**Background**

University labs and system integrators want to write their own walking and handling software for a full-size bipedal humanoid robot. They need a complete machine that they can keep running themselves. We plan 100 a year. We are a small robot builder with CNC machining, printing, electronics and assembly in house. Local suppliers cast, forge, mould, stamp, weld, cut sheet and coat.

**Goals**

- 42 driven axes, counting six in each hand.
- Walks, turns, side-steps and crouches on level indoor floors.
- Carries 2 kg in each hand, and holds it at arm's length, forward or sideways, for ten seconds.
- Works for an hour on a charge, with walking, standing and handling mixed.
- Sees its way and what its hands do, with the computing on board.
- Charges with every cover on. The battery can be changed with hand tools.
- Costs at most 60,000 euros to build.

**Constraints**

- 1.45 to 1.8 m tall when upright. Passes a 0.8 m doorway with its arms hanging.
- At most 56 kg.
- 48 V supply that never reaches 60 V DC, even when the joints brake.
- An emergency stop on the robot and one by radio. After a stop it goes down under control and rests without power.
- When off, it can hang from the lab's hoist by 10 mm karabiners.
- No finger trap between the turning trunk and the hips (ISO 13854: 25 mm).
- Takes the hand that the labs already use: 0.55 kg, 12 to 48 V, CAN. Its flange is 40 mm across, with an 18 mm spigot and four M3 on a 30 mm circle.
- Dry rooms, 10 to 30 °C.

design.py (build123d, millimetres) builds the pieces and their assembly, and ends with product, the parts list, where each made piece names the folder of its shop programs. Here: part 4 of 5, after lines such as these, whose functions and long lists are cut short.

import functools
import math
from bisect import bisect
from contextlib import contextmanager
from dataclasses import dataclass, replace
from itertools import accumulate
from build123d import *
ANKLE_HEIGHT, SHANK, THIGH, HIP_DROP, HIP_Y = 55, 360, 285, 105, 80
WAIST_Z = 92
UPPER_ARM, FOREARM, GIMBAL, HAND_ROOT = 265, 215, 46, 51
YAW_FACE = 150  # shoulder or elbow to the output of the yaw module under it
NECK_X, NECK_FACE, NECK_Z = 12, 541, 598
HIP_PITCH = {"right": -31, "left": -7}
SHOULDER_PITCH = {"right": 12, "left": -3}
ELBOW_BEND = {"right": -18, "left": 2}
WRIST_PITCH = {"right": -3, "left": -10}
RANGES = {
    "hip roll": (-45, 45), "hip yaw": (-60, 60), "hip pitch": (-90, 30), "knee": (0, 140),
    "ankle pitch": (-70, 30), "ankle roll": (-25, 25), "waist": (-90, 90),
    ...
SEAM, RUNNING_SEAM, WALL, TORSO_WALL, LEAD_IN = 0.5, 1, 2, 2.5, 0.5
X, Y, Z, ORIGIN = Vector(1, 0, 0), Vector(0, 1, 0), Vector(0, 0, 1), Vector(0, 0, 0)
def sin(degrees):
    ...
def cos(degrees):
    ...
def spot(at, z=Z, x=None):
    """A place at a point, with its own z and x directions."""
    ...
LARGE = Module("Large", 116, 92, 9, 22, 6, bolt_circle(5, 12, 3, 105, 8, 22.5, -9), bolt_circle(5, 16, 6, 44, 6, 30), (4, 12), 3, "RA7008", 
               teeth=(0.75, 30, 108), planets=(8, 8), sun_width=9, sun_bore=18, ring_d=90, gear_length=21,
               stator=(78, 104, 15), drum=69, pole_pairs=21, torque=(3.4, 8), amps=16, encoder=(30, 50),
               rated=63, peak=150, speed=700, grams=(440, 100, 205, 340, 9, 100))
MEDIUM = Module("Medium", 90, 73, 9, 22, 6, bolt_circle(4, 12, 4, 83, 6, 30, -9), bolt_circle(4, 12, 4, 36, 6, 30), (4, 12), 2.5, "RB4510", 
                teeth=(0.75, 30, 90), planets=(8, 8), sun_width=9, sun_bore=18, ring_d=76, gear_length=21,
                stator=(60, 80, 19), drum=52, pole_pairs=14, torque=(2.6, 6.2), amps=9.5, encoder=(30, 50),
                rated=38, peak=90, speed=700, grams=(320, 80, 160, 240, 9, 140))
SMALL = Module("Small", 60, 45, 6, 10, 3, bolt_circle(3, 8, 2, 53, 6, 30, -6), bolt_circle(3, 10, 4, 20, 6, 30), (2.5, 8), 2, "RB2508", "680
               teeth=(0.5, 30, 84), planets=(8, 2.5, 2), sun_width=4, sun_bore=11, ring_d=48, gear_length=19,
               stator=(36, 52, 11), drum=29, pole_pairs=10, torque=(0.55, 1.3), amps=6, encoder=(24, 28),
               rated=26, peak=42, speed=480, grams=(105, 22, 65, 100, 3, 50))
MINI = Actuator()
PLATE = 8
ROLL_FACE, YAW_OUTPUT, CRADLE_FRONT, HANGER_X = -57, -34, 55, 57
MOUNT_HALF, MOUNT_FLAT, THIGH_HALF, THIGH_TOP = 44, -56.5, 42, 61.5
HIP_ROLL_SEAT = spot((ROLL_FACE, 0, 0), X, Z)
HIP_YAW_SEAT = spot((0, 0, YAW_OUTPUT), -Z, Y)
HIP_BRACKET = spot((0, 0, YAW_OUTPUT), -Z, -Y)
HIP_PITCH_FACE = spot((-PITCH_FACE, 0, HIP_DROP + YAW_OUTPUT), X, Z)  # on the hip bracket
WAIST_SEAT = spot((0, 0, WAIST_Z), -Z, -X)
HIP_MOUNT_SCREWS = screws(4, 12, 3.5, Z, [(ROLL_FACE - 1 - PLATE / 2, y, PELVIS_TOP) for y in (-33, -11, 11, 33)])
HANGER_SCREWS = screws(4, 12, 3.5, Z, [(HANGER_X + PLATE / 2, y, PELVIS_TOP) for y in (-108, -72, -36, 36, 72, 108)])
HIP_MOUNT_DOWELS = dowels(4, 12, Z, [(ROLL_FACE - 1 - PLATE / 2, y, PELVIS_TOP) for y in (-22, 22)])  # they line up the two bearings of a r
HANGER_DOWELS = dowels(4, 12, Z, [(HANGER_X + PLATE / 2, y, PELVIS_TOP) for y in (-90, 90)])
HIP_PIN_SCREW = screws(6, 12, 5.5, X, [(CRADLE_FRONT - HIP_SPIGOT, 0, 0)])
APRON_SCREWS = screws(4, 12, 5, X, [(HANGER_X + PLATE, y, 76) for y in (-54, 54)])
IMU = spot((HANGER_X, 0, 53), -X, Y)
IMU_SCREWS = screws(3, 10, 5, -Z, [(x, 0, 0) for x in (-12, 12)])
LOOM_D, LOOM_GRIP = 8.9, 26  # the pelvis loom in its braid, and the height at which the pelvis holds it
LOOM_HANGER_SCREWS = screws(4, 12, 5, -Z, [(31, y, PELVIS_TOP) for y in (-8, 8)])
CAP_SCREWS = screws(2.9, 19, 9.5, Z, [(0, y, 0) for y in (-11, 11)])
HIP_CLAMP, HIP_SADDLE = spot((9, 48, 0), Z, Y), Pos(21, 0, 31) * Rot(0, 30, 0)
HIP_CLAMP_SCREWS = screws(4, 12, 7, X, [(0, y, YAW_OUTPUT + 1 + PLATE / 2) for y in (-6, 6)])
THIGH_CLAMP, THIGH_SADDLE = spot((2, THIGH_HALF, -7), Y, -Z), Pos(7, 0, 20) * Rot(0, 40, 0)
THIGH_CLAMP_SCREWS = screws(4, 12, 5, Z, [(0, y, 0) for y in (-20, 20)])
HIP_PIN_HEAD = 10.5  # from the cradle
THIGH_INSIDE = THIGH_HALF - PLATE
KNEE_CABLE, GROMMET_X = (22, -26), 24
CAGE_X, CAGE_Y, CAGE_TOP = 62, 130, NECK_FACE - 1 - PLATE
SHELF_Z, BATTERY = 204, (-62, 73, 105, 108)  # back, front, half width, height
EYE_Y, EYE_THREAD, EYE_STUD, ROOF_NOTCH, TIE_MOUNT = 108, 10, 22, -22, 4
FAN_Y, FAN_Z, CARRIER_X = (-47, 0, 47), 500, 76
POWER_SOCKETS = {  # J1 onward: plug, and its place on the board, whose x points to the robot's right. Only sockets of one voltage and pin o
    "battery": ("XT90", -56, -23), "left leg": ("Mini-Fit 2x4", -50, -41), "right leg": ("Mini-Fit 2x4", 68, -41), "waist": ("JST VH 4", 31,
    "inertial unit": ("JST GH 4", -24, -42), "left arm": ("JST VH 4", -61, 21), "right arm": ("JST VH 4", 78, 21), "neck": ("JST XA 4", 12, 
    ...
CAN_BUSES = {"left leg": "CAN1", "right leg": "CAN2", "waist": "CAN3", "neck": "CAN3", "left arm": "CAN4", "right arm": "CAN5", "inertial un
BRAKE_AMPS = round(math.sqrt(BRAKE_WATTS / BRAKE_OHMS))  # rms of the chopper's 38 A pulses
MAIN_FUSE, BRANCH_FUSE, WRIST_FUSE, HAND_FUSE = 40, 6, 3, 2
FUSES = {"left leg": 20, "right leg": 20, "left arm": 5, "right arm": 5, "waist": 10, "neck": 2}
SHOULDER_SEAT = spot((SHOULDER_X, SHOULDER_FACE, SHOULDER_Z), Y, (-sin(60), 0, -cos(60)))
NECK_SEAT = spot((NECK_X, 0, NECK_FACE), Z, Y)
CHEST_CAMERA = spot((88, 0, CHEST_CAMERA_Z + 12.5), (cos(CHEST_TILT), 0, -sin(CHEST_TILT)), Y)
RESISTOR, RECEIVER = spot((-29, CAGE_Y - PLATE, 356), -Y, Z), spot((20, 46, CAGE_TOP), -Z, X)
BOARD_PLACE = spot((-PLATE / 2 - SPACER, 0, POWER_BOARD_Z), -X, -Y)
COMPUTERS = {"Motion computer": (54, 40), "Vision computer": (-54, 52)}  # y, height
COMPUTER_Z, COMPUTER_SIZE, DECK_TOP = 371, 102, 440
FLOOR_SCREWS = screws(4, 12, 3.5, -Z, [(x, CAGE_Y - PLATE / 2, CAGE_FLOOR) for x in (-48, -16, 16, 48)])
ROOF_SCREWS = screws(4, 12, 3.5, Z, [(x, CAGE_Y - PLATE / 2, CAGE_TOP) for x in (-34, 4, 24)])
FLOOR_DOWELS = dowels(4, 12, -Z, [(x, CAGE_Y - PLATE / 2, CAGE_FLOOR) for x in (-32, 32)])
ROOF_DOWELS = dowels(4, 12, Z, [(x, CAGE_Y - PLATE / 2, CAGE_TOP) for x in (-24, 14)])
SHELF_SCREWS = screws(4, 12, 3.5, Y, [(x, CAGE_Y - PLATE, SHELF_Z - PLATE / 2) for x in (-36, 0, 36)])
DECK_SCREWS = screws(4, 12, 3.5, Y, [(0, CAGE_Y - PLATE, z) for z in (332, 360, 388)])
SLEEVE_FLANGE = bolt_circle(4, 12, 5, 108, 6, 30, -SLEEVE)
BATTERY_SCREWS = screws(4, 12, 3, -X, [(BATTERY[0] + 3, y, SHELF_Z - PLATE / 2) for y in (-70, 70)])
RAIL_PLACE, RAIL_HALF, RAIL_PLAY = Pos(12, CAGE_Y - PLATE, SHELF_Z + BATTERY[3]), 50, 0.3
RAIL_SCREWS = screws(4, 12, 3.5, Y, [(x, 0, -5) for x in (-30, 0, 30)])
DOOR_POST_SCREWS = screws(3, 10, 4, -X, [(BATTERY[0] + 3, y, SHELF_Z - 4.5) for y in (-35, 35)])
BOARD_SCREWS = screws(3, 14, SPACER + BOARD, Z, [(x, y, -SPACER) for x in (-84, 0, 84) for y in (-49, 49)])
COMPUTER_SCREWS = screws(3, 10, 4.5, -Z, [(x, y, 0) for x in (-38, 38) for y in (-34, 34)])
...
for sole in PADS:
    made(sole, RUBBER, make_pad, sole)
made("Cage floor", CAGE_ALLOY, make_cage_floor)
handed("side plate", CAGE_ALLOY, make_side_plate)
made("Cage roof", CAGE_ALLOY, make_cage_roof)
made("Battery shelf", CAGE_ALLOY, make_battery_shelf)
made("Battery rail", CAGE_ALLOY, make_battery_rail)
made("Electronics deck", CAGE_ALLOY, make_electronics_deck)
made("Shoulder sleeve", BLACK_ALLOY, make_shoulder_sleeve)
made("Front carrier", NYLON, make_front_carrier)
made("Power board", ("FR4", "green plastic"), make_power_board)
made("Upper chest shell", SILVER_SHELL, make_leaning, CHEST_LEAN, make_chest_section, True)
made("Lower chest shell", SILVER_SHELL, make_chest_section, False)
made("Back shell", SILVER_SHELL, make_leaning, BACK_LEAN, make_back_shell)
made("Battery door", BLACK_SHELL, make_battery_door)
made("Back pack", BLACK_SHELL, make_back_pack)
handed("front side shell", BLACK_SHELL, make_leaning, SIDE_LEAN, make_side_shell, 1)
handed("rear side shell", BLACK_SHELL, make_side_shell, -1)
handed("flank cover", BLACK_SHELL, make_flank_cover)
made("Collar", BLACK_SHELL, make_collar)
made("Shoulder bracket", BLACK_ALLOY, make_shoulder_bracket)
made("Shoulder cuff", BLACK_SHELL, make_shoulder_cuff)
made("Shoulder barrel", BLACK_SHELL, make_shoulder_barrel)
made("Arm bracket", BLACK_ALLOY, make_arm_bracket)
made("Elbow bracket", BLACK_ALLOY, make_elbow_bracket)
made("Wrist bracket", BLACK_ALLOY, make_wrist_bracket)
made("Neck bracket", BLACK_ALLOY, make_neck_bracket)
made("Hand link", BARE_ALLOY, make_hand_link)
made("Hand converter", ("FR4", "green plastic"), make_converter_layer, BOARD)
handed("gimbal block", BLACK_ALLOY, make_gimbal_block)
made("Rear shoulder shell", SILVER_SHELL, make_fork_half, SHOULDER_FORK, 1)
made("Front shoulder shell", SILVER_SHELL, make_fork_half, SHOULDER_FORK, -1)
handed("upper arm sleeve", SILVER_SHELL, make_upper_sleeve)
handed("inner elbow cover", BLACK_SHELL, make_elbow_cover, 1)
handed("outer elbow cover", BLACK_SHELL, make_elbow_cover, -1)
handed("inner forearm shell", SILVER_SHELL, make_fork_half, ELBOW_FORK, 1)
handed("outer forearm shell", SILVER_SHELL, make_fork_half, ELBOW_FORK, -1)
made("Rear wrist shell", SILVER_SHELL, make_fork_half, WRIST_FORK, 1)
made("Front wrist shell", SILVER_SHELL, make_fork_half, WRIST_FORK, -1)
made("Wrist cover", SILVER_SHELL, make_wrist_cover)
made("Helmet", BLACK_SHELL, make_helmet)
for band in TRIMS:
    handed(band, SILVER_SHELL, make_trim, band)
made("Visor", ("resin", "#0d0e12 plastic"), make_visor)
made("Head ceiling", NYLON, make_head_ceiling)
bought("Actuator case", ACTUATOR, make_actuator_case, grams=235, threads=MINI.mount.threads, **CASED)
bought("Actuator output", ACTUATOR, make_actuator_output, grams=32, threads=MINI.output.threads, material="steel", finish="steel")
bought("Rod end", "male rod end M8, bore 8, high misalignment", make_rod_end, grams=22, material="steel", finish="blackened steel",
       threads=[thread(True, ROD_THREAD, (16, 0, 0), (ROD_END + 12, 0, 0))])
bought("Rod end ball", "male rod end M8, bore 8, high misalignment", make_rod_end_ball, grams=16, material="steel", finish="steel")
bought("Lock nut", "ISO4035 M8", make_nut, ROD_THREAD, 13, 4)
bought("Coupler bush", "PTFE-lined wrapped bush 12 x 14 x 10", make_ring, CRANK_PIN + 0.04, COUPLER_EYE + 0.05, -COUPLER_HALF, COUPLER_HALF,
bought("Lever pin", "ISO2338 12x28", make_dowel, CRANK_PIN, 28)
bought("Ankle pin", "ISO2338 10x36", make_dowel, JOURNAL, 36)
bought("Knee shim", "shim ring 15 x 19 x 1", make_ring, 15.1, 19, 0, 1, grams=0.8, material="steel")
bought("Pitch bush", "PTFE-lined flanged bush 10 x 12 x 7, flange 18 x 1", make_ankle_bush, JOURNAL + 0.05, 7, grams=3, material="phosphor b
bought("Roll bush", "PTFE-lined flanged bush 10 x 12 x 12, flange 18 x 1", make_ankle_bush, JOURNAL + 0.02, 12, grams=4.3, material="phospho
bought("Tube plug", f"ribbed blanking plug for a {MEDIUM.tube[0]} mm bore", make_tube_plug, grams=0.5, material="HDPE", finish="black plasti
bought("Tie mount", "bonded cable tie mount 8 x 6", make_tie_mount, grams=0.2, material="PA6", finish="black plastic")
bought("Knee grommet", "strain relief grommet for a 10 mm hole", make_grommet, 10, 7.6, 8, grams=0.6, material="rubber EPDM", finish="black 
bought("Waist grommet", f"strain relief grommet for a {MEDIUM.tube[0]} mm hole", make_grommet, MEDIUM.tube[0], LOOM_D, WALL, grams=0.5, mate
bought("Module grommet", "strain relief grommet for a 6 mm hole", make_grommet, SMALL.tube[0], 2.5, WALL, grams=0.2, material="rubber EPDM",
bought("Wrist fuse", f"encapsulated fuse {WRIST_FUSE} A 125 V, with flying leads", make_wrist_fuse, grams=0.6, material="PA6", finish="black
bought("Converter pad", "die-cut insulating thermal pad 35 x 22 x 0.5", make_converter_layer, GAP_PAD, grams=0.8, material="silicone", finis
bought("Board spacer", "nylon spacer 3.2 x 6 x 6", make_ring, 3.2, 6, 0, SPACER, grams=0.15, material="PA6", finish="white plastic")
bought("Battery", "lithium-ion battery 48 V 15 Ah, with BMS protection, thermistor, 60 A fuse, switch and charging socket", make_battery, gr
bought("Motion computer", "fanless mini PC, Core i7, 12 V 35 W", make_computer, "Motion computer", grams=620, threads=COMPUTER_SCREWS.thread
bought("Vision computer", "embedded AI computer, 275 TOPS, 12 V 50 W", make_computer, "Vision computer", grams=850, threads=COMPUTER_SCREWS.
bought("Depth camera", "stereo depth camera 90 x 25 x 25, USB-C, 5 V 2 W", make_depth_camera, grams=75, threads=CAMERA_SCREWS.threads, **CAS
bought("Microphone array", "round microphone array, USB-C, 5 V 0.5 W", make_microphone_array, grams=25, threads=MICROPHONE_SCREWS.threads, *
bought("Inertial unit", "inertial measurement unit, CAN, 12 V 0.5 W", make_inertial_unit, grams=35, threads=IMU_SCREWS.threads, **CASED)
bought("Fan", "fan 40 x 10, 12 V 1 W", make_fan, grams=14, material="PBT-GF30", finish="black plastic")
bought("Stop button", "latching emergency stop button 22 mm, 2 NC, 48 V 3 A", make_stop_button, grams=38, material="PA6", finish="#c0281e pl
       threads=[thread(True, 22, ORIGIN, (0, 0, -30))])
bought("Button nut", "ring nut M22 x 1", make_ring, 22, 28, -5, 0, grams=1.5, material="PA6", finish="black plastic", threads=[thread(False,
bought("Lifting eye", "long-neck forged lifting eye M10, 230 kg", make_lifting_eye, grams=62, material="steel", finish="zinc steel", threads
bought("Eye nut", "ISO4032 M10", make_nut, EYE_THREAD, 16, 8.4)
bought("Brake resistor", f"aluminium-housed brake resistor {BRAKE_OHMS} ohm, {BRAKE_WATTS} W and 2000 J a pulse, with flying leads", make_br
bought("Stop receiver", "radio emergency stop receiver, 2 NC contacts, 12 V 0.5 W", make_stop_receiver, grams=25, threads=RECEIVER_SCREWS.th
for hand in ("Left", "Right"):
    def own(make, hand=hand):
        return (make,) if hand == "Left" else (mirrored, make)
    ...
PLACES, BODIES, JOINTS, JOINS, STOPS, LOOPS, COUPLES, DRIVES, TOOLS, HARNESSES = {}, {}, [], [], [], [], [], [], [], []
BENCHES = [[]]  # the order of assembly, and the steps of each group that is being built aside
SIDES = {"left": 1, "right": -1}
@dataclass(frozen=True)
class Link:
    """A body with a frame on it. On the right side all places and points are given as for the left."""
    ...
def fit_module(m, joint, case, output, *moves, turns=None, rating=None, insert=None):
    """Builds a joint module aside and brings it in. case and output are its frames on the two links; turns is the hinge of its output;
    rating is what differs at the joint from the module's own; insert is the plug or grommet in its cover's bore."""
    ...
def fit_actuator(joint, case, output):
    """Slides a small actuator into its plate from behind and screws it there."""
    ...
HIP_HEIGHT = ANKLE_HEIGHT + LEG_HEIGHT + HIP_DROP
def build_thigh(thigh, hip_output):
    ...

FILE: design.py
def build_leg(pelvis, side, front):
    hip = replace(pelvis, side=side).at(Pos(0, HIP_Y, 0))
    cradle = hip.hinge("hip roll", "hip cradle", ORIGIN, X)
    turning = cradle.hinge("hip yaw", "hip bracket", (0, 0, YAW_OUTPUT), Z).at(Pos(0, 0, -YAW_OUTPUT))
    bracket = turning.at(HIP_BRACKET)
    thigh = turning.hinge("hip pitch", "thigh", (0, 0, -HIP_DROP), Y, HIP_PITCH[side])
    with hip.group("leg", Z * -130):
        mount = hip.put("Hip mount")
        hip.dowel(HIP_MOUNT_DOWELS, mount)
        roll = fit_module(LARGE, "hip roll", hip.at(HIP_ROLL_SEAT), cradle.at(HIP_ROLL_SEAT), Z * -20)
        roll.case.screw(LARGE.mount)
        cradle.put("Hip cradle", X * 15)
        cradle.screw(LARGE.output.at(HIP_ROLL_SEAT))
        yaw = fit_module(MEDIUM, "hip yaw", cradle.at(HIP_YAW_SEAT), bracket, Z * -125, insert="Tube plug")
        yaw.case.screw(MEDIUM.mount)
        bracket.put("Hip bracket", Z * 40)
        bracket.screw(MEDIUM.output)
        with turning.group("thigh", Y * 110):
            knee = build_thigh(thigh, bracket.at(HIP_PITCH_FACE))
        bracket.screw(LARGE.output.at(HIP_PITCH_FACE))
    hip.screw(HIP_MOUNT_SCREWS)
    axle = spot((CRADLE_FRONT, 0, 0), X)
    hip.at(axle * Pos(0, 0, 3)).bearing("6902", cradle, Z * 12, front)
    cradle.at(axle * Pos(0, 0, HIP_PIN_HEAD)).put("Hip pin", Z * 22)
    cradle.screw(HIP_PIN_SCREW)
    wire_hip(hip, cradle, thigh, roll, yaw, knee, mount)
    return roll


SELF_LOCKING = True  # the hand has no brakes: its lead screws hold without power


def build_digit(root, name, phalanx, tip, limits, torque, speed, fixed):
    """Phalanx, tip and link of one digit; gives their copies."""
    near = root.hinge(name, name, ORIGIN, X, 0, limits)
    far = near.hinge(name + " tip", name + " tip", (0, 0, -PHALANX), X, 0, (-100, 0))
    anchor = Vector(0, FINGER_LINK, -FINGER_LINK)
    link = root.hinge(name + " link", name + " link", anchor, X).at(Pos(-anchor))
    LOOPS.append({"between": [link.body, far.body], "at": far.point(0, -FINGER_LINK, -FINGER_LINK), "axis": far.way(X)})
    copies = [near.carry(root.own(phalanx)), far.carry(root.own(tip)), link.carry(root.own("finger link"))]
    DRIVES.append({"joint": root.named(name), "by": [fixed, copies[0]], "rated": torque, "peak": torque, "speed": speed, "brake": SELF_LOCKING})
    return copies


def build_hand(hand):
    thumb = hand.hinge("thumb swing", "thumb base", THUMB_AXIS, Z)
    palm, base = hand.carry(hand.own("palm")), thumb.carry(hand.own("thumb base"))
    DRIVES.append({"joint": hand.named("thumb swing"), "by": [palm, base], "rated": 1.2, "peak": 1.2, "speed": 110, "brake": SELF_LOCKING})
    copies = [palm, base, *build_digit(thumb.at(THUMB_PLACE), "thumb", "thumb", "thumb tip", RANGES["thumb"], 1.1, 70, base)]
    for name, (_, tip, _) in FINGERS.items():
        copies += build_digit(hand.at(knuckle(name)), name + " finger", "phalanx", f"fingertip {tip} mm", RANGES["finger"], 0.8, 260, palm)
    hand.step(copies, Z * -15)
    hand.screw(HAND_SCREWS)
    TOOLS.append({"on": palm, "at": hand.point(0, -25, -80), "payload_kg": 2})
    return palm


def fit_fork(link, f, drive_half, plain_half):
    shell = link.put(drive_half, X * 45)
    link.screw(f.stud_screws, well=10)
    link.put(plain_half, X * -45)
    link.screw(f.tie_screws)
    return shell


def build_yaw_stage(fork, joint, output):
    """An arm bracket with its yaw module, screwed to the output that lies across the fork."""
    with fork.group(joint + " stage", X * 20):
        fork.put("Arm bracket")
        drive = fit_module(SMALL, joint, fork.at(YAW_SEAT), output, Z * -10, Y * -70, insert="Module grommet")
        drive.case.screw(SMALL.mount)
    fork.screw(SMALL.output.at(ACROSS_FACE))
    return drive


def build_gimbal(block, piece, joints, outputs):
    block.put(piece)
    return [fit_actuator(joint, block.at(place), output) for joint, place, output in zip(joints, GIMBAL_SEATS, outputs)]


SHOULDER_LIMIT = {"rated": 30, "peak": 40}  # the driver holds the current to what the roll module's bearing takes


def build_arm(torso):
    """The arm with its shoulder pitch module, built from the shoulder outward."""
    side = torso.side
    shoulder = torso.hinge("shoulder pitch", "shoulder", SHOULDER_SEAT.position, Y, SHOULDER_PITCH[side])
    yoke = shoulder.hinge("shoulder roll", "shoulder yoke", (0, SHOULDER_REACH, 0), X)
    upper = yoke.hinge("arm yaw", "upper arm", (0, 0, -YAW_FACE), Z)
    fore = upper.hinge("elbow", "elbow yoke", (0, 0, -ELBOW_REACH), Y, ELBOW_BEND[side])
    lower = fore.hinge("forearm yaw", "forearm", (0, 0, -YAW_FACE), Z)
    wrist = lower.hinge("wrist roll", "wrist", (0, 0, YAW_FACE - FOREARM), X)
    hand = wrist.hinge("wrist pitch", "hand", (0, 0, -GIMBAL), Y, WRIST_PITCH[side])
    neck, shoulder_fork, elbow_fork = shoulder.at(spot(ORIGIN, Y, -X)), yoke.at(spot(ORIGIN, Z, -X)), fore.at(spot(ORIGIN, Z, -Y))
    elbow, wrist_fork, knuckles = upper.at(spot((0, 0, -ELBOW_REACH), Z, -Y)), lower.at(spot((0, 0, YAW_FACE - FOREARM), -Z, -X)), hand.at(spot(ORIGIN, Z, Y))

    torso.at(SHOULDER_SEAT).put("Shoulder sleeve")
    chain = [fit_module(MEDIUM, "shoulder pitch", torso.at(SHOULDER_SEAT), neck, Z * -60, rating=SHOULDER_LIMIT)]
    chain[-1].case.screw(MEDIUM.mount)
    with neck.group("shoulder bracket", Z * 10):
        neck.put("Shoulder cuff", Z * -35, glue=neck.put("Shoulder bracket"))
    neck.screw(MEDIUM.output)
    chain.append(fit_module(SMALL, "shoulder roll", neck.at(across_seat(SHOULDER_REACH)), shoulder_fork.at(ACROSS_FACE), Z * -70, insert="Module grommet"))
    chain[-1].case.screw(SMALL.mount)
    chain.append(build_yaw_stage(shoulder_fork, "arm yaw", elbow.at(ELBOW_BRACKET)))
    with elbow.group("upper arm", Z * -70):
        elbow_tie = mounted(elbow, elbow.put("Elbow bracket"), (ELBOW_INSIDE, 0, 58), -X, -Z, 3)
        elbow.put(elbow.own("upper arm sleeve"), Z * 100)
        elbow.screw(SLEEVE_SCREWS)
    elbow.screw(ELBOW_SCREWS.at(ELBOW_BRACKET))
    chain.append(fit_module(SMALL, "elbow", elbow.at(across_seat(0)), elbow_fork.at(ACROSS_FACE), Z * -80, insert="Module grommet"))
    chain[-1].case.screw(SMALL.mount)
    elbow.put(elbow.own("inner elbow cover"), X * 40)
    elbow.screw(ELBOW_COVER_SCREW)
    wire_upper_arm(neck, shoulder_fork, elbow, elbow_tie, *chain)
    neck.put("Shoulder barrel", X * -80)
    neck.screw(BARREL_SCREWS)
    elbow.put(elbow.own("outer elbow cover"), X * -40)
    elbow.screw(ELBOW_TIE_SCREWS)
    chain.append(build_yaw_stage(elbow_fork, "forearm yaw", wrist_fork.at(WRIST_BRACKET)))
    wrist_fork.put("Wrist bracket", Z * 10)
    wrist_fork.screw(SMALL.output.at(WRIST_BRACKET))
    block = wrist.at(spot(ORIGIN, Z, -X))
    with wrist_fork.group("wrist", X * -50):
        chain += build_gimbal(block, wrist.own("gimbal block"), ("wrist roll", "wrist pitch"), (wrist_fork.at(MINI_ACROSS), knuckles.at(MINI_ACROSS)))
    wrist_fork.screw(MINI.output.at(MINI_ACROSS))
    with knuckles.group("hand", X * 50):
        knuckles.put("Hand link")
        knuckles.at(CONVERTER_PLACE * Pos(0, 0, -GAP_PAD)).put("Converter pad", Z * 10)
        knuckles.at(CONVERTER_PLACE).put("Hand converter", Z * 10)
        knuckles.screw(CONVERTER_SCREWS.at(CONVERTER_PLACE))
        palm = build_hand(hand.at(Pos(0, 0, -HAND_ROOT)))
    knuckles.screw(MINI.output.at(MINI_ACROSS))
    wire_forearm(elbow_fork, wrist_fork, block, knuckles, hand, palm, *chain[3:])
    knuckles.put("Wrist cover", X * 20)
    knuckles.screw(WRIST_COVER_SCREWS)
    fit_fork(wrist_fork, WRIST_FORK, "Rear wrist shell", "Front wrist shell")
    fit_fork(elbow_fork, ELBOW_FORK, fore.own("inner forearm shell"), fore.own("outer forearm shell"))
    fit_fork(shoulder_fork, SHOULDER_FORK, "Rear shoulder shell", "Front shoulder shell")
    return chain[0]


def build_head(head):
    helmet = head.put("Helmet")
    for side in SIDES:
        for name in TRIMS:
            head.put(f"{side.capitalize()} {name}", Y * SIDES[side] * 60, glue=helmet)
    with head.group("head sensors", Z * -6, X * 170):
        ceiling_tie = mounted(head, head.put("Head ceiling"), (20, -19, CEILING_Z + 3), Z, -X, 3)
        camera = head.at(HEAD_CAMERA).put("Depth camera", Z * 30)
        head.screw(CAMERA_SCREWS.at(HEAD_CAMERA))
        microphones = head.at(MICROPHONE).put("Microphone array", Z * 10)
        head.screw(MICROPHONE_SCREWS.at(MICROPHONE))
    head.screw(CEILING_SCREWS)
    head.put("Visor", X * 35, glue=helmet)
    return ceiling_tie, camera, microphones


def build_cage(torso, pelvis, neck):
    torso.put("Cage floor")
    torso.at(WAIST_SEAT).put("Shoulder sleeve", Z * 10)
    torso.screw(SLEEVE_FLANGE.at(WAIST_SEAT), well=30)
    waist = fit_module(MEDIUM, "waist", torso.at(WAIST_SEAT), pelvis.at(WAIST_SEAT), Z * -65, insert="Waist grommet")
    waist.case.screw(MEDIUM.mount)
    for side in SIDES:
        flank = replace(torso, side=side)
        with flank.group("side plate", Z * 20):
            plate = flank.put(flank.own("side plate"))
            flank.dowel(FLOOR_DOWELS, plate)
            flank.dowel(ROOF_DOWELS, plate)
            flank.step([torso.at(RAIL_PLACE if side == "left" else flipped(RAIL_PLACE) * Rot(0, 0, 180)).carry("Battery rail")], Y * -10)
            flank.screw(RAIL_SCREWS.at(RAIL_PLACE))
            if side == "left":
                flank.at(RESISTOR).put("Brake resistor", Z * 10)
                flank.screw(RESISTOR_SCREWS.at(RESISTOR))
    torso.screw(both_sides(FLOOR_SCREWS))
    torso.put("Battery shelf", X * -130)
    torso.screw(both_sides(SHELF_SCREWS))
    with torso.group("electronics", Z * 230):
        torso.put("Electronics deck")
        for name in COMPUTERS:
            torso.at(computer_place(name)).put(name, Z * 10)
            torso.screw(COMPUTER_SCREWS.at(computer_place(name)))
        board = torso.at(BOARD_PLACE)
        board.step([board.at(p).carry("Board spacer") for p in BOARD_SCREWS.places], Z * 10)
        board.put("Power board", Z * 10)
        board.screw(BOARD_SCREWS)
    torso.screw(both_sides(DECK_SCREWS))
    with torso.group("roof", Z * 50):
        torso.put("Cage roof")
        yaw = fit_actuator("neck yaw", torso.at(NECK_SEAT), neck.at(NECK_BRACKET))
        torso.step([torso.at(Pos(SIDE_SEAM, y, CAGE_TOP + PLATE)).carry("Lifting eye") for y in (-EYE_Y, EYE_Y)], Z * 25)
        torso.step([torso.at(spot((SIDE_SEAM, y, CAGE_TOP), -Z)).carry("Eye nut") for y in (-EYE_Y, EYE_Y)], Z * -20)
        torso.at(RECEIVER).put("Stop receiver", Z * 10)
        torso.screw(RECEIVER_SCREWS.at(RECEIVER))
    torso.screw(both_sides(ROOF_SCREWS))
    with torso.group("fans and chest camera", X * 40):
        torso.put("Front carrier")
        for y in FAN_Y:
            torso.at(fan_place(y)).put("Fan", Z * 10)
            torso.screw(FAN_SCREWS.at(fan_place(y)))
        torso.at(CHEST_CAMERA).put("Depth camera", Z * 10)
        torso.screw(CAMERA_SCREWS.at(CHEST_CAMERA))
    torso.screw(CARRIER_SCREWS)
    return waist, yaw


def build_robot():
    pelvis = Link("pelvis", Pos(0, 0, HIP_HEIGHT))
    torso = replace(pelvis.hinge("waist", "torso", (0, 0, WAIST_Z), Z), frame=pelvis.frame)
    post = torso.hinge("neck yaw", "neck", (NECK_X, 0, NECK_FACE), Z)
    nod = post.hinge("neck pitch", "neck gimbal", (0, 0, NECK_Z - NECK_FACE), Y)
    head = replace(nod.hinge("neck roll", "head", (0, 0, GIMBAL), X), frame=pelvis.frame)
    neck, block = post.at(spot((0, 0, NECK_Z - NECK_FACE), Z, Y)), nod.at(spot(ORIGIN, -Z, Y))

    pelvis.put("Pelvis deck")
    with pelvis.group("pelvis front", Z * -20):
        front = pelvis.put("Pelvis front")
        pelvis.dowel(HANGER_DOWELS, front)
    pelvis.screw(HANGER_SCREWS)
    pelvis.at(IMU).put("Inertial unit", Z * 10)
    pelvis.screw(IMU_SCREWS.at(IMU))
    pelvis.put("Apron", X * 15)
    pelvis.screw(APRON_SCREWS, well=30)
    hips = {side: build_leg(pelvis, side, front) for side in SIDES}
    with torso.group("torso cage", Z * 20):
        waist, neck_yaw = build_cage(torso, pelvis, neck)
    pelvis.screw(MEDIUM.output.at(WAIST_SEAT))
    shoulders = {}
    for side in SIDES:
        flank = replace(torso, side=side)
        flank.put(flank.own("flank cover"), Y * 120)
        flank.screw(FLANK_SCREWS)
        with flank.group("arm", Y * 60):
            shoulders[side] = build_arm(flank)
        flank.screw(SLEEVE_FLANGE.at(SHOULDER_SEAT), well=30)

    neck.put("Neck bracket", Z * 10)
    neck.screw(MINI.output.at(NECK_BRACKET))
    with neck.group("neck gimbal", X * -5, Z * 50):
        gimbal = build_gimbal(block, "Left gimbal block", ("neck pitch", "neck roll"), (neck.at(MINI_ACROSS), head.at(HEAD_FACE)))
    neck.screw(MINI.output.at(MINI_ACROSS))
    wire_trunk(pelvis, torso, neck, block, hips, shoulders, waist, neck_yaw, *gimbal)
    roof_tie = mounted(torso, "Cage roof-1", (ROOF_NOTCH, 0, CAGE_TOP + PLATE / 2), -X, -Z, 6.6)
    torso.put("Collar", Z * 140)
    torso.screw(COLLAR_SCREWS)
    with head.group("head", X * -3, Z * 70):
        sensors = build_head(head)
    head.screw(MINI.output.at(HEAD_FACE))
    wire_head(torso, head, roof_tie, *sensors)

    with torso.group("chest shell", X * 160):
        torso.put("Lower chest shell", Z * -70, glue=torso.put_upright("Upper chest shell", CHEST_LEAN, Z * 10))
    torso.screw(lug_screws(1))
    torso.screw(YOKE_SCREWS, well=20)
    torso.put_upright("Back shell", BACK_LEAN, X * -160)
    torso.screw(lug_screws(-1))
    for side in SIDES:
        flank = replace(torso, side=side)
        flank.put_upright(flank.own("front side shell"), SIDE_LEAN, X * 130)
        flank.screw(side_screws(1), well=50)
        flank.put(flank.own("rear side shell"), X * -130)
        flank.screw(side_screws(-1), well=50)
    torso.put("Battery", X * -200)
    torso.screw(BATTERY_SCREWS)
    wire_battery(torso)
    torso.put("Battery door", X * -70)
    torso.screw(DOOR_POST_SCREWS, well=45)
    torso.screw(DOOR_TAB_SCREWS)
    wire_stop_button(torso, "Stop button-1")
    with torso.group("back pack", X * -50):
        panel = torso.at(spot((PACK_X, 0, STOP_Z), -X))
        torso.put("Back pack")
        panel.put("Stop button", Z * 35)
        panel.at(Pos(0, 0, -TORSO_WALL)).put("Button nut", Z * -30)
    torso.screw(PACK_SCREWS)


# ---------------------------------------------------------------- wiring
# Rails, all from the 48 V 15 Ah battery (54.6 V full) through the power board's 40 A main fuse. The controller shares these 40 A, 1.9 kW, among the drives.
#   48 V drives, behind precharge and two DC contactors in series:
#     each leg, 20 A fuse, 26 A for a step: hip roll > hip yaw > knee > hip pitch > 6 A fuse > upper ankle > lower ankle
#     each arm, 5 A fuse: shoulder pitch > roll > arm yaw > elbow > forearm yaw > 3 A fuse > wrist roll > wrist pitch > 24 V converter > 2 A fuse > hand
#     waist, 10 A fuse;  neck, 2 A fuse:  yaw > pitch > roll.  No fuse is larger than the thinnest wire or contact behind it bears.
#     From 57.4 V a chopper leads what the joints feed back into the brake resistor, up to 2.2 kW. Beyond that the drivers, which each
#     measure the rail, cut back their braking between 58 and 59 V, so that the rail stays under the 60 V of actuators and converters.
#   12 V 5 A for each computer and the three fans; cameras and microphones take 5 V from the vision computer's USB.
#   12 V 1 A for the inertial unit, the stop receiver, the coils and the logic.
# The stop button and the radio stop receiver each open two channels. The robot crouches, and 1.2 s later a timer in each channel
# drops its contactor; the computers stay on. No joint has a brake: it is switched off hanging from its lifting eyes,
# and crouched only once hips and ankles have bumpers too, as those of the knees alone do not hold it.
# Each link of a chain has supply, ground and a twisted CAN pair, which is screened in the legs. Each of the six buses is a line with 120 ohms at both ends:
# on the power board, by a jumper on the last driver, on the hand's converter, or switched on in the last bought unit.
# A module's driver plugs onto its motor's three pins and carries the sensors of both encoders; the bought actuators and the hands
# have their drivers inside. Forces are worked out from the motor currents: wrists and ankles have no six-axis sensors
@dataclass(frozen=True)
class Gauge:
    """The wires of a link. Without a size for CAN, that is a screened pair."""
    power: int
    amps: float  # in each wire
    can: int = None


LEG_WIRE, SHANK_WIRE, ANKLE_WIRE, WAIST_WIRE, SENSOR_WIRE = Gauge(16, 10), Gauge(20, 6), Gauge(20, 4, 26), Gauge(16, 8, 22), Gauge(26, 0.05)
SHOULDER_WIRE, ARM_WIRE, WRIST_WIRE, HAND_WIRE, NECK_WIRE = Gauge(20, 4, 22), Gauge(22, 4, 26), Gauge(24, 2.5, 26), Gauge(24, 2, 26), Gauge(24, 1.5, 26)
# Pins of supply, ground, CAN high and CAN low. The eight-pin plug has two supply contacts, and a third behind the fuse for the ankles.
FOUR_PINS, EIGHT_PINS, BRANCH_PINS = ((1,), (2,), (3,), (4,)), ((1, 2), (5, 6), (4,), (8,)), ((3,), (7,), (4,), (8,))
HIGH_CURRENT = {"amps": 13}  # Mini-Fit Plus HCS contacts


@dataclass(frozen=True)
class Socket:
    """One end of a link."""
    end: dict
    pins: tuple = FOUR_PINS
    rail: str = "+48V"
    bus: str = "CAN"

    @property
    def nets(self):
        return self.rail, "GND", self.bus + "_H", self.bus + "_L"

    @property
    def threaded(self):
        """Its crimped contacts are led through a bore or grommet, and then clicked into the housing."""
        return replace(self, end=self.end | {"fitted_in_place": True})


def socket(drive, side):
    """One of a drive's two sockets: side counts along its y at the rim, along its x in the back."""
    if drive.size is MINI:
        return Socket(plug(drive.case, drive.sockets, "JST XH 4", (side * MINI.socket, 0, -MINI.length), -Z, Y))
    first = side > 0 if drive.size.slim else side * SIDES.get(drive.case.side, 1) < 0
    end = {"board": drive.sockets, "ref": "J1" if first else "J2", "keyed": "not needed: both sockets are wired alike"}
    return Socket(end) if drive.size.slim else Socket(end | HIGH_CURRENT, EIGHT_PINS)


def plug(link, copy, kind, at, out, row, **more):
    return {"on": copy, "by": kind, "at": link.point(at), "out": link.way(out), "row": link.way(row), **more}


def power_socket(name):
    return {"board": "Power board-1", "ref": f"J{list(POWER_SOCKETS).index(name) + 1}", "keyed": "by a label; like plugs have one voltage and pin order"}


def branch(name):
    """Where a chain begins on the power board."""
    rail = name.upper().replace(" ", "_") if name in FUSES else "+12V"
    end, pins = (power_socket(name) | HIGH_CURRENT, EIGHT_PINS) if "leg" in name else (power_socket(name), FOUR_PINS)
    return Socket(end, pins, rail, CAN_BUSES[name])


def behind_socket(torso, name, height):
    return torso.at(BOARD_PLACE).point(*POWER_SOCKETS[name][1:], height)


def port(torso, computer, name, kind):
    x, z = PORTS[name][:2]
    return plug(torso.at(computer_place(computer)), computer + "-1", kind, (math.copysign(1, COMPUTERS[computer][0]) * x, COMPUTER_SIZE / 2, z), Y, X)


def tie(link, copy, at, along):
    return {"tie": copy, "at": link.point(at), "along": link.way(along)}


def mounted(link, copy, at, up, along, bundle):
    """Bonds a tie mount to a face of the copy, and ties a bundle of that diameter to it."""
    up = Vector(up)
    return tie(link, link.at(spot(at, up, along)).put("Tie mount", Z * 4, glue=copy), Vector(at) + up * (TIE_MOUNT + bundle / 2), along)


def gripped(link, copy, at, along):
    return {"by": copy, "at": link.point(at), "along": link.way(along)}


def via(link, *points):
    return [link.point(p) for p in points]


def newest(piece):
    return f"{piece}-{len(PLACES[piece])}"


def harness(name, ends, runs, holds=None, **contents):
    """A harness that is laid at this point of the order."""
    HARNESSES.append({"name": name.capitalize(), "after": BENCHES[-1][-1]["put"][0], "ends": ends, "holds": holds or {}, "runs": runs, **contents})


def conductors(ends, *links):
    """The wires and cables of links (end, end, gauge)."""
    wires, cables = [], []
    for a, b, gauge in links:
        nets = [p if p == q else f"{p}>{q}" for p, q in zip(ends[a].nets, ends[b].nets)]
        lines = [(net, p, q, colour) for net, near, far, colour in zip(nets, ends[a].pins, ends[b].pins, ("red", "black", "yellow", "green")) for p, q in zip(near, far)]
        wires += [[net, f"{a}.{p}", f"{b}.{q}", f"AWG{gauge.power} PTFE flex {colour}", gauge.amps] for net, p, q, colour in lines[:-2]]
        if gauge.can:
            wires += [[net, f"{a}.{p}", f"{b}.{q}", f"AWG{gauge.can} PTFE flex {colour}", 0.05] for net, p, q, colour in lines[-2:]]
        else:
            cables.append({"kind": "2x0.14 screened twisted pair robot cable", "d": 2.2, "from": a, "to": b,
                           "cores": [[net, str(p), str(q), colour, 0.05] for net, p, q, colour in lines[-2:]]})
    return {"wires": wires, "cables": cables}


def runs_of(way):
    """Runs and holds from "in" to "out". way: free lengths, points, holds, and a cover before the stretch that has it."""
    runs, holds = [{"via": ["in"]}], {}
    for item in way:
        if isinstance(item, str):
            runs[-1]["cover"] = item
        elif isinstance(item, dict):
            holds[name := f"hold {len(runs)}"] = item
            runs[-1]["via"].append(name)
            runs.append({"via": [name]})
        else:
            runs[-1]["via"].append(item)
    runs[-1]["via"].append("out")
    return runs, holds


def link_cable(name, gauge, start, *way, fuse=None):
    """One link of a chain; the way ends with the far socket. fuse: the length of a spur from the first hold, and its end in the supply wire."""
    ends, (runs, holds) = {"in": start.end, "out": way[-1].end}, runs_of(way[:-1])
    contents = conductors({"in": start, "out": way[-1]}, ("in", "out", gauge))
    if fuse:
        net, near, far, size, amps = contents["wires"][0]
        contents["wires"][:1] = [[net, near, "fuse.1", f"AWG{ARM_WIRE.power} PTFE flex red", amps], [net, "fuse.2", far, size, amps]]
        length, ends["fuse"] = fuse
        runs.append(["hold 1", length, "fuse"])
    harness(name, ends, runs, holds, **contents)


def through_bore(drive, side):
    """From a socket in the back of an actuator, round into the hollow shaft and out at the output."""
    return via(drive.case, (side * 7.5, 0, -MINI.length - 10), (0, 0, -MINI.length - 2), (0, 0, 0))

def through_grommet(drive):
    """From a small module's socket into the grommet in its back, which keeps the twist from the plug and the wires off the tube's end."""
    return socket(drive, -1), "twisted", 38, *via(drive.case, (-8, 0, -SMALL.length - 16)), gripped(drive.case, drive.grommet, (0, 0, -SMALL.length), Z)


def thigh_ties(thigh, plate):
    return [mounted(thigh, plate, (x, -THIGH_INSIDE, z), Y, along, 4.1) for x, z, along in ((-60, -118, (sin(20), 0, -cos(20))), (14, -182, (cos(40), 0, -sin(40))))]


def wire_thigh(thigh, shank, knee, pitch, upper, lower, ties, strut):
    inward = -SIDES[thigh.side]
    y, z = inward * KNEE_CABLE[0], KNEE_CABLE[1]
    grommet = shank.at(spot((GROMMET_X, y, z), X)).put("Knee grommet", Z * 15, press=strut)
    thigh.at(THIGH_CLAMP).put("Thigh clamp", Z * 10)
    thigh.screw(THIGH_CLAMP_SCREWS.at(THIGH_CLAMP))
    link_cable(thigh.named("hip pitch cable"), LEG_WIRE, socket(knee, 1), "braid", 82, *via(thigh, (-20, 86, -39), (-24, 60, -32)),
               mounted(thigh, newest(thigh.own("outer thigh plate")), (-44, THIGH_HALF, -30), Y, -X, 6.1), "braid", 78, *via(thigh, (-70, 48, -33), (-76, 30, -33)), socket(pitch, 1))
    link_cable(thigh.named("knee cable"), SHANK_WIRE, replace(socket(pitch, -1), pins=BRANCH_PINS, rail="BRANCH"), "braid", 150, *via(thigh, (-78, 10, -14), (-68, -22, -50)), ties[0],
               "braid", 102, *via(thigh, (-40, -28, -148), (-10, -28, -166)), ties[1],
               "conduit 5", 235, *via(thigh, (60, -24, -226)), *via(shank, (45, y, 58), (70, y, 0)), gripped(shank, grommet, (GROMMET_X - 3, y, z), -X),
               105, *via(shank, (-18, y, z), (-28, inward * 20, -46), (-32, inward * 17, -68)), socket(upper, inward).threaded)
    link_cable(thigh.named("ankle cable"), ANKLE_WIRE, socket(upper, -inward), "twisted", 77, *via(shank, *((-32, -inward * 12, z) for z in (-94, -120))),
               socket(lower, -inward))


def wire_hip(hip, cradle, thigh, roll, yaw, knee, mount):
    link_cable(hip.named("hip yaw cable"), LEG_WIRE, socket(roll, -1), "braid", 105, *via(hip, (-114, 26, 80), (-88, 48, 68)),
               mounted(hip, mount, (ROLL_FACE - 5, MOUNT_HALF, 60), Y, X, 6.1), "braid", 145, *via(hip, (-30, 68, 64), (-20, 98, 46)), socket(yaw, -1))
    cradle.at(HIP_CLAMP).put("Hip clamp", X * 30)
    cradle.screw(HIP_CLAMP_SCREWS.at(HIP_CLAMP))
    saddles = cradle.at(HIP_CLAMP * HIP_SADDLE), thigh.at(THIGH_CLAMP * THIGH_SADDLE)
    caps = [link.carry("Clamp cap") for link in saddles]
    upper, lower = (gripped(link, cap, ORIGIN, X) | {"after": cap} for link, cap in zip(saddles, caps))
    link_cable(hip.named("hip loop"), LEG_WIRE, socket(yaw, 1), "braid", 23, upper, "conduit 10", 265, *via(hip, (10, 135, -5), (10, 145, -50)), lower,
               "braid", 76, *via(thigh, (2, 58, -33), (2, 76, -42), (2, 92, -45)), socket(knee, -1))
    for link, cap in zip(saddles, caps):
        link.step([cap], Z * 15)
        link.screw(CAP_SCREWS)


def wire_fork(name, fork, across, yaw):
    """Through a shoulder roll or elbow module and down the groove of its bracket to the yaw module."""
    link_cable(fork.named(name), ARM_WIRE, *through_grommet(across), "twisted", 88, *via(fork, (36, 0, 0), (44, 0, -4)), mounted(fork, newest("Arm bracket"), (STRAP_RECESS, 0, -16), X, -Z, 2.4),
               "twisted", 100, *via(fork, (42.5, 0, -34), (42.5, 0, -50), (30, 0, -60), (8, 12, -68)), socket(yaw, 1).threaded)


def wire_angle(name, gauge, link, bracket, reach, across, *start, fuse=None):
    """Out of a yaw drive, through the window of its bracket, and along the axis of the next."""
    link_cable(link.named(name), gauge, *start, *via(link, (3, 0, 15 - reach), (20, 4, -42)),
               tie(link, newest(bracket), (MINI_FACE + 4, 5.5, -29), Z), "twisted", 119, *via(link, (MINI_FACE + 9, 3, -15), (MINI_FACE + 10, 0, -4)),
               *reversed(through_bore(across, 1)), socket(across, 1).threaded, fuse=fuse)


def wire_upper_arm(neck, shoulder_fork, elbow, elbow_tie, pitch, roll, yaw, elbow_drive):
    link_cable(neck.named("shoulder roll cable"), ARM_WIRE, socket(pitch, 1), "twisted", 310, *via(pitch.case, (60, 10, -78), (46, 8, -92), (10, 2, -94), (0, 0, -76), (0, 0, 0)),
               *via(neck, (-4, 0, 35), (-16, 0, 53), (-31, 2, 62), (-41, 14, 84)), socket(roll, 1).threaded)
    wire_fork("arm yaw cable", shoulder_fork, roll, yaw)
    link_cable(neck.named("elbow cable"), ARM_WIRE, *through_grommet(yaw), "twisted", 126, yaw.case.point(ORIGIN), elbow_tie,
               "twisted", 114, *via(elbow, (-3, -2, 38), (-28, -4, 30), (-39, -13, 10)), socket(elbow_drive, 1).threaded)


def wire_forearm(elbow_fork, wrist_fork, block, knuckles, hand, palm, elbow, yaw, roll, pitch):
    inlet, outlet = (Socket({"board": newest("Hand converter"), "ref": ref}, rail=rail) for ref, rail in (("J1", "+48V"), ("J2", "+24V")))
    wire_fork("forearm yaw cable", elbow_fork, elbow, yaw)
    holder = yaw.case.at(WRIST_FUSE_PLACE)
    fuse = plug(holder, holder.put("Wrist fuse", Z * 4, glue=newest("Small rear cover")), "lead", (0, 0, WRIST_FUSE_HEIGHT), Z, X, pitch=2.5)
    wire_angle("wrist roll cable", WRIST_WIRE, wrist_fork, "Wrist bracket", FOREARM - YAW_FACE, roll, socket(yaw, -1), "twisted", 16,
               {"at": yaw.case.point(-10, 0, -SMALL.length - 19), "along": yaw.case.way(X)}, "twisted", 24, through_grommet(yaw)[-1],
               "twisted", 115, yaw.case.point(ORIGIN), fuse=(36, fuse))
    link_cable(hand.named("wrist pitch cable"), WRIST_WIRE, socket(roll, -1), "twisted", 64, *via(block, (-31, 6, -19), (-29, 24, -37), (-20, 31, -45)), socket(pitch, -1))
    grommet = pitch.case.at(spot((0, 0, -MINI.length), -Z)).put("Module grommet", Z * 6, press=pitch.sockets)
    link_cable(hand.named("converter cable"), WRIST_WIRE, socket(pitch, 1), "twisted", 30, *via(pitch.case, (6.5, 0, -MINI.length - 14)),
               gripped(pitch.case, grommet, (0, 0, -MINI.length), Z), "twisted", 74, pitch.case.point(ORIGIN), *via(knuckles, (35, 0, -2)), inlet.threaded)
    link_cable(hand.named("hand cable"), HAND_WIRE, outlet, "twisted", 46, *via(knuckles, (30, 0, -41.5), (8, 0, -38)),
               Socket(plug(hand, palm, "JST PH 4", (0, 0, 2 - HAND_ROOT), Z, X), rail="+24V"))


def wire_pelvis(pelvis, torso, hips, waist):
    """One loom from the power board, under its contactors, down beside the battery, and through the waist to both hips and the inertial unit.
    Its wires lie loose in a braid, which a grommet at each end of the twisting length holds clear of the waist's tube."""
    names = ("left leg", "right leg", "waist", "inertial unit")
    ends = {name: branch(name) for name in names} | {side + " hip": socket(hips[side], 1).threaded for side in SIDES}
    ends |= {"waist drive": socket(waist, 1), "sensor": Socket(plug(pelvis.at(IMU), "Inertial unit-1", "JST PH 4", (0, 16, 8), Y, X), rail="+12V").threaded}
    hanger, top = pelvis.put("Loom hanger", Z * -120), WAIST_Z + MEDIUM.length
    pelvis.screw(LOOM_HANGER_SCREWS)
    lower = pelvis.at(Pos(0, 0, LOOM_GRIP)).put("Waist grommet", Z * 10, press=hanger)
    holds = {"flank": mounted(torso, "Right side plate-1", (-52, PLATE - CAGE_Y, 296), Y, -Z, 9.5),
             "cover": gripped(torso, waist.grommet, (0, 0, top), -Z), "fork": gripped(pelvis, lower, (0, 0, LOOM_GRIP), -Z),
             "shelf": mounted(torso, "Battery shelf-1", (-50, -50, SHELF_Z - PLATE), -Z, Y, 9.5)}
    holds |= {side: mounted(replace(pelvis, side=side), f"Hip mount-{k}", (ROLL_FACE - 5, HIP_Y - MOUNT_HALF, 60), -Y, -X, 6.1) for k, side in enumerate(SIDES, 1)}
    runs = [{"via": [name, length, behind_socket(torso, name, height), *via(torso, (-12 - height, -92, 332)), "flank"], "cover": "ties"}
            for name, length, height in zip(names, (228, 92, 148, 212), (54, 44, 36, 46))]
    runs += [{"via": ["flank", 180, *via(torso, (-52, -114, 196), (-51, -94, 176)), "shelf"], "cover": "braid"}, ["shelf", 100, *via(torso, (-62, -14, 184), (-72, 6, 168)), "waist drive"],
             {"via": ["shelf", 100, *via(torso, (-32, -14, 194), (-10, -4, 192)), "cover", 144, "fork"], "cover": "braid"},
             {"via": ["fork", 80, *via(pelvis, (24, 0, 5)), "sensor"], "cover": "braid"}]
    for side, way in SIDES.items():
        runs += [{"via": ["fork", 110, *via(pelvis, (-17, way * 4, 7), (-35, way * 10, 30)), side, 105, *via(pelvis, (-90, way * 34, 68), (-114, way * 56, 80)), side + " hip"], "cover": "braid"}]
    links = [*((side + " leg", side + " hip", LEG_WIRE) for side in SIDES), ("waist", "waist drive", WAIST_WIRE), ("inertial unit", "sensor", SENSOR_WIRE)]
    harness("pelvis loom", {name: end.end for name, end in ends.items()}, runs, holds, **conductors(ends, *links))


def lead(name, a, b, run, nets, size, amps):
    harness(name, {"in": a, "out": b}, *runs_of(run),
            wires=[[net, f"in.{k}", f"out.{k}", f"{size} {'black' if net == 'GND' else 'red'}", amps] for k, net in enumerate(nets, 1)])


def ready_made(name, a, b, run, kind, d):
    harness(name, {"in": a, "out": b}, *runs_of(run), cables=[{"kind": kind, "d": d, "from": "in", "to": "out", "amps": 0.5}])


def wire_trunk(pelvis, torso, neck, block, hips, shoulders, waist, neck_yaw, neck_pitch, neck_roll):
    wire_pelvis(pelvis, torso, hips, waist)
    for side in SIDES:
        link_cable(side + " arm cable", SHOULDER_WIRE, branch(side + " arm"), "twisted", 100, *via(replace(torso, side=side), (-58, 80, 402), (-68, 102, 416)), socket(shoulders[side], -1))
    for name, (y, _) in COMPUTERS.items():
        lead(name + " lead", power_socket(name.lower()), port(torso, name, "power", "barrel") | {"keyed": "not needed: both are 12 V"},
             [130, *via(torso, (-46, 0.8 * y, 442), (-10, y / 2, 470))], (name.upper().replace(" ", "_"), "GND"), "AWG18 silicone", 4.2)
    harness("bridge cable", {"in": port(torso, "Motion computer", "USB 1", "USB-A"), "out": power_socket("bridge")},
            *runs_of([115, mounted(torso, "Cage roof-1", (-40, 60, CAGE_TOP), -Z, -X, 3.2), 175, *via(torso, (-66, 34, 440))]),
            cables=[{"kind": "4x0.09 screened cable", "d": 3.2, "from": "in", "to": "out",
                     "cores": [["USB_DM", "2", "2", "white", 0.02], ["USB_DP", "3", "3", "green", 0.02], ["GND", "4", "4", "black", 0.02]]}])
    ready_made("network cable", *(port(torso, name, "network", "RJ45") for name in COMPUTERS), [120, *via(torso, (24, 0, 479))], "Cat6 slim patch cable", 3.8)
    ready_made("chest camera cable", plug(torso.at(CHEST_CAMERA), "Depth camera-1", "USB-C", CAMERA_SOCKET, -Z, Y), port(torso, "Vision computer", "USB 3", "USB-A"),
               [125, *via(torso, (52, 30, 450), (47, 8, 489))], "USB cable", 3.2)
    for name, y in zip(("right fan", "middle fan", "left fan"), FAN_Y):
        lead(name + " lead", power_socket(name), plug(torso, f"Fan-{FAN_Y.index(y) + 1}", "lead", (CARRIER_X + 7, y, FAN_Z - 20), -Z, Y, pitch=1.2),
             [55, behind_socket(torso, name, 20), mounted(torso, "Electronics deck-1", (0, y * 0.55, DECK_TOP), Z, X, 2),
              100, *via(torso, (30, y * 0.6, 452), (CARRIER_X - 2, y, FAN_Z - 26))], ("FANS", "GND"), "AWG26", 0.1)
    lead("stop receiver lead", power_socket("stop receiver"), plug(torso.at(RECEIVER), "Stop receiver-1", "JST PH 6", (-20, 0, 7), -X, Y),
         [120, *via(torso, (-32, 50, 445), (-20, 46, 512))], ("+12V", "GND", "BUTTON_A", "RUN_A", "BUTTON_B", "RUN_B"), "AWG26", 0.05)
    lead("brake resistor leads", power_socket("brake resistor"), plug(torso.at(RESISTOR), "Brake resistor-1", "lead", RESISTOR_LEADS, X, Y, pitch=6),
         [105, *via(torso, (-62, 84, 376), (-58, 94, 400))], ("BRAKE", "+48V"), "AWG14 silicone", BRAKE_AMPS)
    link_cable("neck yaw cable", NECK_WIRE, branch("neck"), "twisted", 130, *via(torso, (-44, -8, 430), (-25, 8, 476)), socket(neck_yaw, 1))
    wire_angle("neck pitch cable", NECK_WIRE, neck, "Neck bracket", NECK_Z - NECK_FACE, neck_pitch, socket(neck_yaw, -1), "twisted", 126, *through_bore(neck_yaw, -1))
    link_cable("neck roll cable", NECK_WIRE, socket(neck_pitch, -1), "twisted", 78, *via(block, (-33, 8, -9), (-26, 24, -9), (-15, 31, -22), (-12, 35, -40)), socket(neck_roll, -1))


def wire_head(torso, head, roof_tie, ceiling_tie, camera, microphones):
    ends = {"camera": plug(head.at(HEAD_CAMERA), camera, "USB-C", CAMERA_SOCKET, -Z, Y, after=camera),
            "microphones": plug(head.at(MICROPHONE), microphones, "USB-C", (-22, 0, 6), -X, Y),
            "USB 1": port(torso, "Vision computer", "USB 1", "USB-A"), "USB 2": port(torso, "Vision computer", "USB 2", "USB-A")}
    holds = {"pillar": tie(head, "Helmet-1", (-33, -23, HEAD_TIE_Z), Vector(-0.3, 0.25, -1).normalized()), "roof": roof_tie, "ceiling": ceiling_tie | {"after": camera}}
    runs = [["camera", 85, "ceiling", 90, *via(head, (-13, -19, CEILING_Z)), "pillar"], ["microphones", 64, *via(head, (-26, -10, 728)), "pillar"],
            {"via": ["pillar", 210, *via(head, (-43, -13, 660), (-24, -4, 600)), "roof"], "cover": "braid"},
            ["roof", 130, *via(torso, (-24, -30, 496)), "USB 1"], ["roof", 148, *via(torso, (-20, -34, 506), (24, -62, 486)), "USB 2"]]
    harness("head cables", ends, runs, holds,
            cables=[{"kind": "USB robot cable", "d": 3, "from": a, "to": b, "amps": 0.4} for a, b in (("camera", "USB 1"), ("microphones", "USB 2"))])


def wire_battery(torso):
    lead("battery lead", power_socket("battery"), plug(torso, "Battery-1", "XT90", BATTERY_SOCKET, -X, Y), [135, *via(torso, (-76, 34, 348), (-98, 22, 310))],
         ("GND", "BATTERY"), "8 mm2 silicone", MAIN_FUSE)


def wire_stop_button(torso, button):
    lead("stop button lead", power_socket("stop button"), plug(torso, button, "screw", (PACK_X + 30, 0, STOP_Z), X, Y, pitch=5),
         [190, *via(torso, (-58, -50, 404), (-80, -40, 456))], ("+12V", "BUTTON_A", "+12V", "BUTTON_B"), "AWG24", 0.01)


def on_side(side, **angles):
    return {f"{side} {joint.replace('_', ' ')}": angle for joint, angle in angles.items()}


def stride(leg, other):
    return (on_side(leg, hip_pitch=-62 - HIP_PITCH[leg], knee=48, ankle_pitch=-8, shoulder_pitch=18) | on_side(other, shoulder_pitch=-32, elbow=-40)
            | {"waist": 8 * SIDES[leg]})


def side_step(leg):
    return on_side(leg, hip_roll=14, hip_yaw=25, hip_pitch=-14, knee=22, ankle_pitch=-8, ankle_roll=-12, shoulder_roll=20) | {"neck yaw": 45 * SIDES[leg]}


def holding(grip, waist):
    angles = {"waist": waist, "neck pitch": 18}
    for side in SIDES:
        angles |= on_side(side, shoulder_pitch=-25 - SHOULDER_PITCH[side], arm_yaw=-18, elbow=-70 - ELBOW_BEND[side], forearm_yaw=-8, wrist_roll=15, wrist_pitch=12,
                          thumb_swing=-45 * grip, thumb=-15 * grip, **{name + "_finger": -50 * grip for name in FINGERS})
    return angles


def waving(swing):
    return on_side("right", shoulder_pitch=-85, shoulder_roll=30, arm_yaw=swing, elbow=-75, forearm_yaw=-70, wrist_pitch=swing) | {"neck roll": 12, "neck yaw": -15}


def show():
    steps = (stride("right", "left"), stride("left", "right"), side_step("right"), side_step("left"))
    poses = [(angles, 0.45) for lifted in steps for angles in (lifted, {})]
    poses += [(holding(0, 0), 0.8), (holding(1, 0), 0.5), (holding(1, 50), 0.8), (holding(0, 50), 0.5), (waving(20), 1), (waving(-15), 0.4), (waving(20), 0.4), ({}, 0.9)]
    at_rest = {joint: 0 for angles, _ in poses for joint in angles}
    return [{"move": at_rest | angles, "seconds": seconds} for angles, seconds in poses]


def copies(piece):
    shape = MAKERS[piece]()
    return [Part(shape.wrapped.Moved(place.wrapped)) for place in PLACES[piece]]


if __name__ == "__main__":
    build_robot()
    assembly = Compound(children=[
        *copies("Large housing"),  # Large housing
        *copies("Large output flange"),  # Large output flange
        *copies("Large motor housing"),  # Large motor housing
        *copies("Large rotor shaft"),  # Large rotor shaft
        *copies("Large rear cover"),  # Large rear cover
        *copies("Large driver board"),  # Large driver board
        *copies("Large wire tube"),  # Large wire tube
        *copies("Large stator"),  # Large stator
        *copies("Large rotor magnets"),  # Large rotor magnets
        *copies("Large ring gear"),  # Large ring gear
        *copies("Large planet carrier"),  # Large planet carrier
        *copies("Large sun gear"),  # Large sun gear
        *copies("Large gearbox seal"),  # Large gearbox seal
        *copies("Bearing RA7008 inner ring"),  # Bearing RA7008 inner ring
        *copies("Bearing RA7008 outer ring"),  # Bearing RA7008 outer ring
        *copies("Encoder disc 30 mm"),  # Encoder disc 30 mm
        *copies("Encoder ring 42 poles"),  # Encoder ring 42 poles
        *copies("Medium housing"),  # Medium housing
        *copies("Medium output flange"),  # Medium output flange
        *copies("Medium motor housing"),  # Medium motor housing
        *copies("Medium rotor shaft"),  # Medium rotor shaft
        *copies("Medium rear cover"),  # Medium rear cover
        *copies("Medium driver board"),  # Medium driver board
        *copies("Medium wire tube"),  # Medium wire tube
        *copies("Medium stator"),  # Medium stator
        *copies("Medium rotor magnets"),  # Medium rotor magnets
        *copies("Medium ring gear"),  # Medium ring gear
        *copies("Medium planet carrier"),  # Medium planet carrier
        *copies("Medium sun gear"),  # Medium sun gear
        *copies("Medium gearbox seal"),  # Medium gearbox seal
        *copies("Bearing RB4510 inner ring"),  # Bearing RB4510 inner ring
        *copies("Bearing RB4510 outer ring"),  # Bearing RB4510 outer ring
        *copies("Encoder ring 28 poles"),  # Encoder ring 28 poles
        *copies("Small housing"),  # Small housing
        *copies("Small output flange"),  # Small output flange
        *copies("Small motor housing"),  # Small motor housing
        *copies("Small rotor shaft"),  # Small rotor shaft
        *copies("Small rear cover"),  # Small rear cover
        *copies("Small driver board"),  # Small driver board
        *copies("Small wire tube"),  # Small wire tube
        *copies("Small stator"),  # Small stator
        *copies("Small rotor magnets"),  # Small rotor magnets
        *copies("Small ring gear"),  # Small ring gear
        *copies("Small planet carrier"),  # Small planet carrier
        *copies("Small sun gear"),  # Small sun gear
        *copies("Small gearbox seal"),  # Small gearbox seal
        *copies("Bearing RB2508 inner ring"),  # Bearing RB2508 inner ring
        *copies("Bearing RB2508 outer ring"),  # Bearing RB2508 outer ring
        *copies("Encoder disc 24 mm"),  # Encoder disc 24 mm
        *copies("Encoder ring 20 poles"),  # Encoder ring 20 poles
        *copies("Pin socket 2 mm"),  # Pin socket 2 mm
        *copies("Pin socket 1.5 mm"),  # Pin socket 1.5 mm
        *copies("Bearing 6801 inner ring"),  # Bearing 6801 inner ring
        *copies("Bearing 6801 outer ring"),  # Bearing 6801 outer ring
        *copies("Bearing 6804 inner ring"),  # Bearing 6804 inner ring
        *copies("Bearing 6804 outer ring"),  # Bearing 6804 outer ring
        *copies("Bearing 6902 inner ring"),  # Bearing 6902 inner ring
        *copies("Bearing 6902 outer ring"),  # Bearing 6902 outer ring
        *copies("Bearing 3202 inner ring"),  # Bearing 3202 inner ring
        *copies("Bearing 3202 outer ring"),  # Bearing 3202 outer ring
        *copies("Bearing 6006 inner ring"),  # Bearing 6006 inner ring
        *copies("Bearing 6006 outer ring"),  # Bearing 6006 outer ring
        *copies("Pelvis deck"),  # Pelvis deck
        *copies("Pelvis front"),  # Pelvis front
        *copies("Apron"),  # Apron
        *copies("Loom hanger"),  # Loom hanger
        *copies("Hip clamp"),  # Hip clamp
        *copies("Thigh clamp"),  # Thigh clamp
        *copies("Clamp cap"),  # Clamp cap
        *copies("Hip mount"),  # Hip mount
        *copies("Hip cradle"),  # Hip cradle
        *copies("Hip pin"),  # Hip pin
        *copies("Hip bracket"),  # Hip bracket
        *copies("Left inner thigh plate"),  # Left inner thigh plate
        *copies("Right inner thigh plate"),  # Right inner thigh plate
        *copies("Left outer thigh plate"),  # Left outer thigh plate
        *copies("Right outer thigh plate"),  # Right outer thigh plate
        *copies("Thigh post"),  # Thigh post
        *copies("Thigh block"),  # Thigh block
        *copies("Left thigh guard"),  # Left thigh guard
        *copies("Right thigh guard"),  # Right thigh guard
        *copies("Knee crank"),  # Knee crank
        *copies("Knee coupler"),  # Knee coupler
        *copies("Knee pin"),  # Knee pin
        *copies("Knee spacer"),  # Knee spacer
        *copies("Knee cap"),  # Knee cap
        *copies("Shank"),  # Shank
        *copies("Knee stop"),  # Knee stop
        *copies("Knee bumper"),  # Knee bumper
        *copies("Calf cover"),  # Calf cover
        *copies("Ankle crank"),  # Ankle crank
        *copies("Upper ankle rod"),  # Upper ankle rod
        *copies("Lower ankle rod"),  # Lower ankle rod
        *copies("Ankle cross"),  # Ankle cross
        *copies("Heel block"),  # Heel block
        *copies("Instep block"),  # Instep block
        *copies("Instep shaft"),  # Instep shaft
        *copies("Foot"),  # Foot
        *copies("Heel pad"),  # Heel pad
        *copies("Toe pad"),  # Toe pad
        *copies("Cage floor"),  # Cage floor
        *copies("Left side plate"),  # Left side plate
        *copies("Right side plate"),  # Right side plate
        *copies("Cage roof"),  # Cage roof
        *copies("Battery shelf"),  # Battery shelf
        *copies("Battery rail"),  # Battery rail
        *copies("Electronics deck"),  # Electronics deck
        *copies("Shoulder sleeve"),  # Shoulder sleeve
        *copies("Front carrier"),  # Front carrier
        *copies("Power board"),  # Power board
        *copies("Upper chest shell"),  # Upper chest shell
        *copies("Lower chest shell"),  # Lower chest shell
        *copies("Back shell"),  # Back shell
        *copies("Battery door"),  # Battery door
        *copies("Back pack"),  # Back pack
        *copies("Left front side shell"),  # Left front side shell
        *copies("Right front side shell"),  # Right front side shell
        *copies("Left rear side shell"),  # Left rear side shell
        *copies("Right rear side shell"),  # Right rear side shell
        *copies("Left flank cover"),  # Left flank cover
        *copies("Right flank cover"),  # Right flank cover
        *copies("Collar"),  # Collar
        *copies("Shoulder bracket"),  # Shoulder bracket
        *copies("Shoulder cuff"),  # Shoulder cuff
        *copies("Shoulder barrel"),  # Shoulder barrel
        *copies("Arm bracket"),  # Arm bracket
        *copies("Elbow bracket"),  # Elbow bracket
        *copies("Wrist bracket"),  # Wrist bracket
        *copies("Neck bracket"),  # Neck bracket
        *copies("Hand link"),  # Hand link
        *copies("Hand converter"),  # Hand converter
        *copies("Left gimbal block"),  # Left gimbal block
        *copies("Right gimbal block"),  # Right gimbal block
        *copies("Rear shoulder shell"),  # Rear shoulder shell
        *copies("Front shoulder shell"),  # Front shoulder shell
        *copies("Left upper arm sleeve"),  # Left upper arm sleeve
        *copies("Right upper arm sleeve"),  # Right upper arm sleeve
        *copies("Left inner elbow cover"),  # Left inner elbow cover
        *copies("Right inner elbow cover"),  # Right inner elbow cover
        *copies("Left outer elbow cover"),  # Left outer elbow cover
        *copies("Right outer elbow cover"),  # Right outer elbow cover
        *copies("Left inner forearm shell"),  # Left inner forearm shell
        *copies("Right inner forearm shell"),  # Right inner forearm shell
        *copies("Left outer forearm shell"),  # Left outer forearm shell
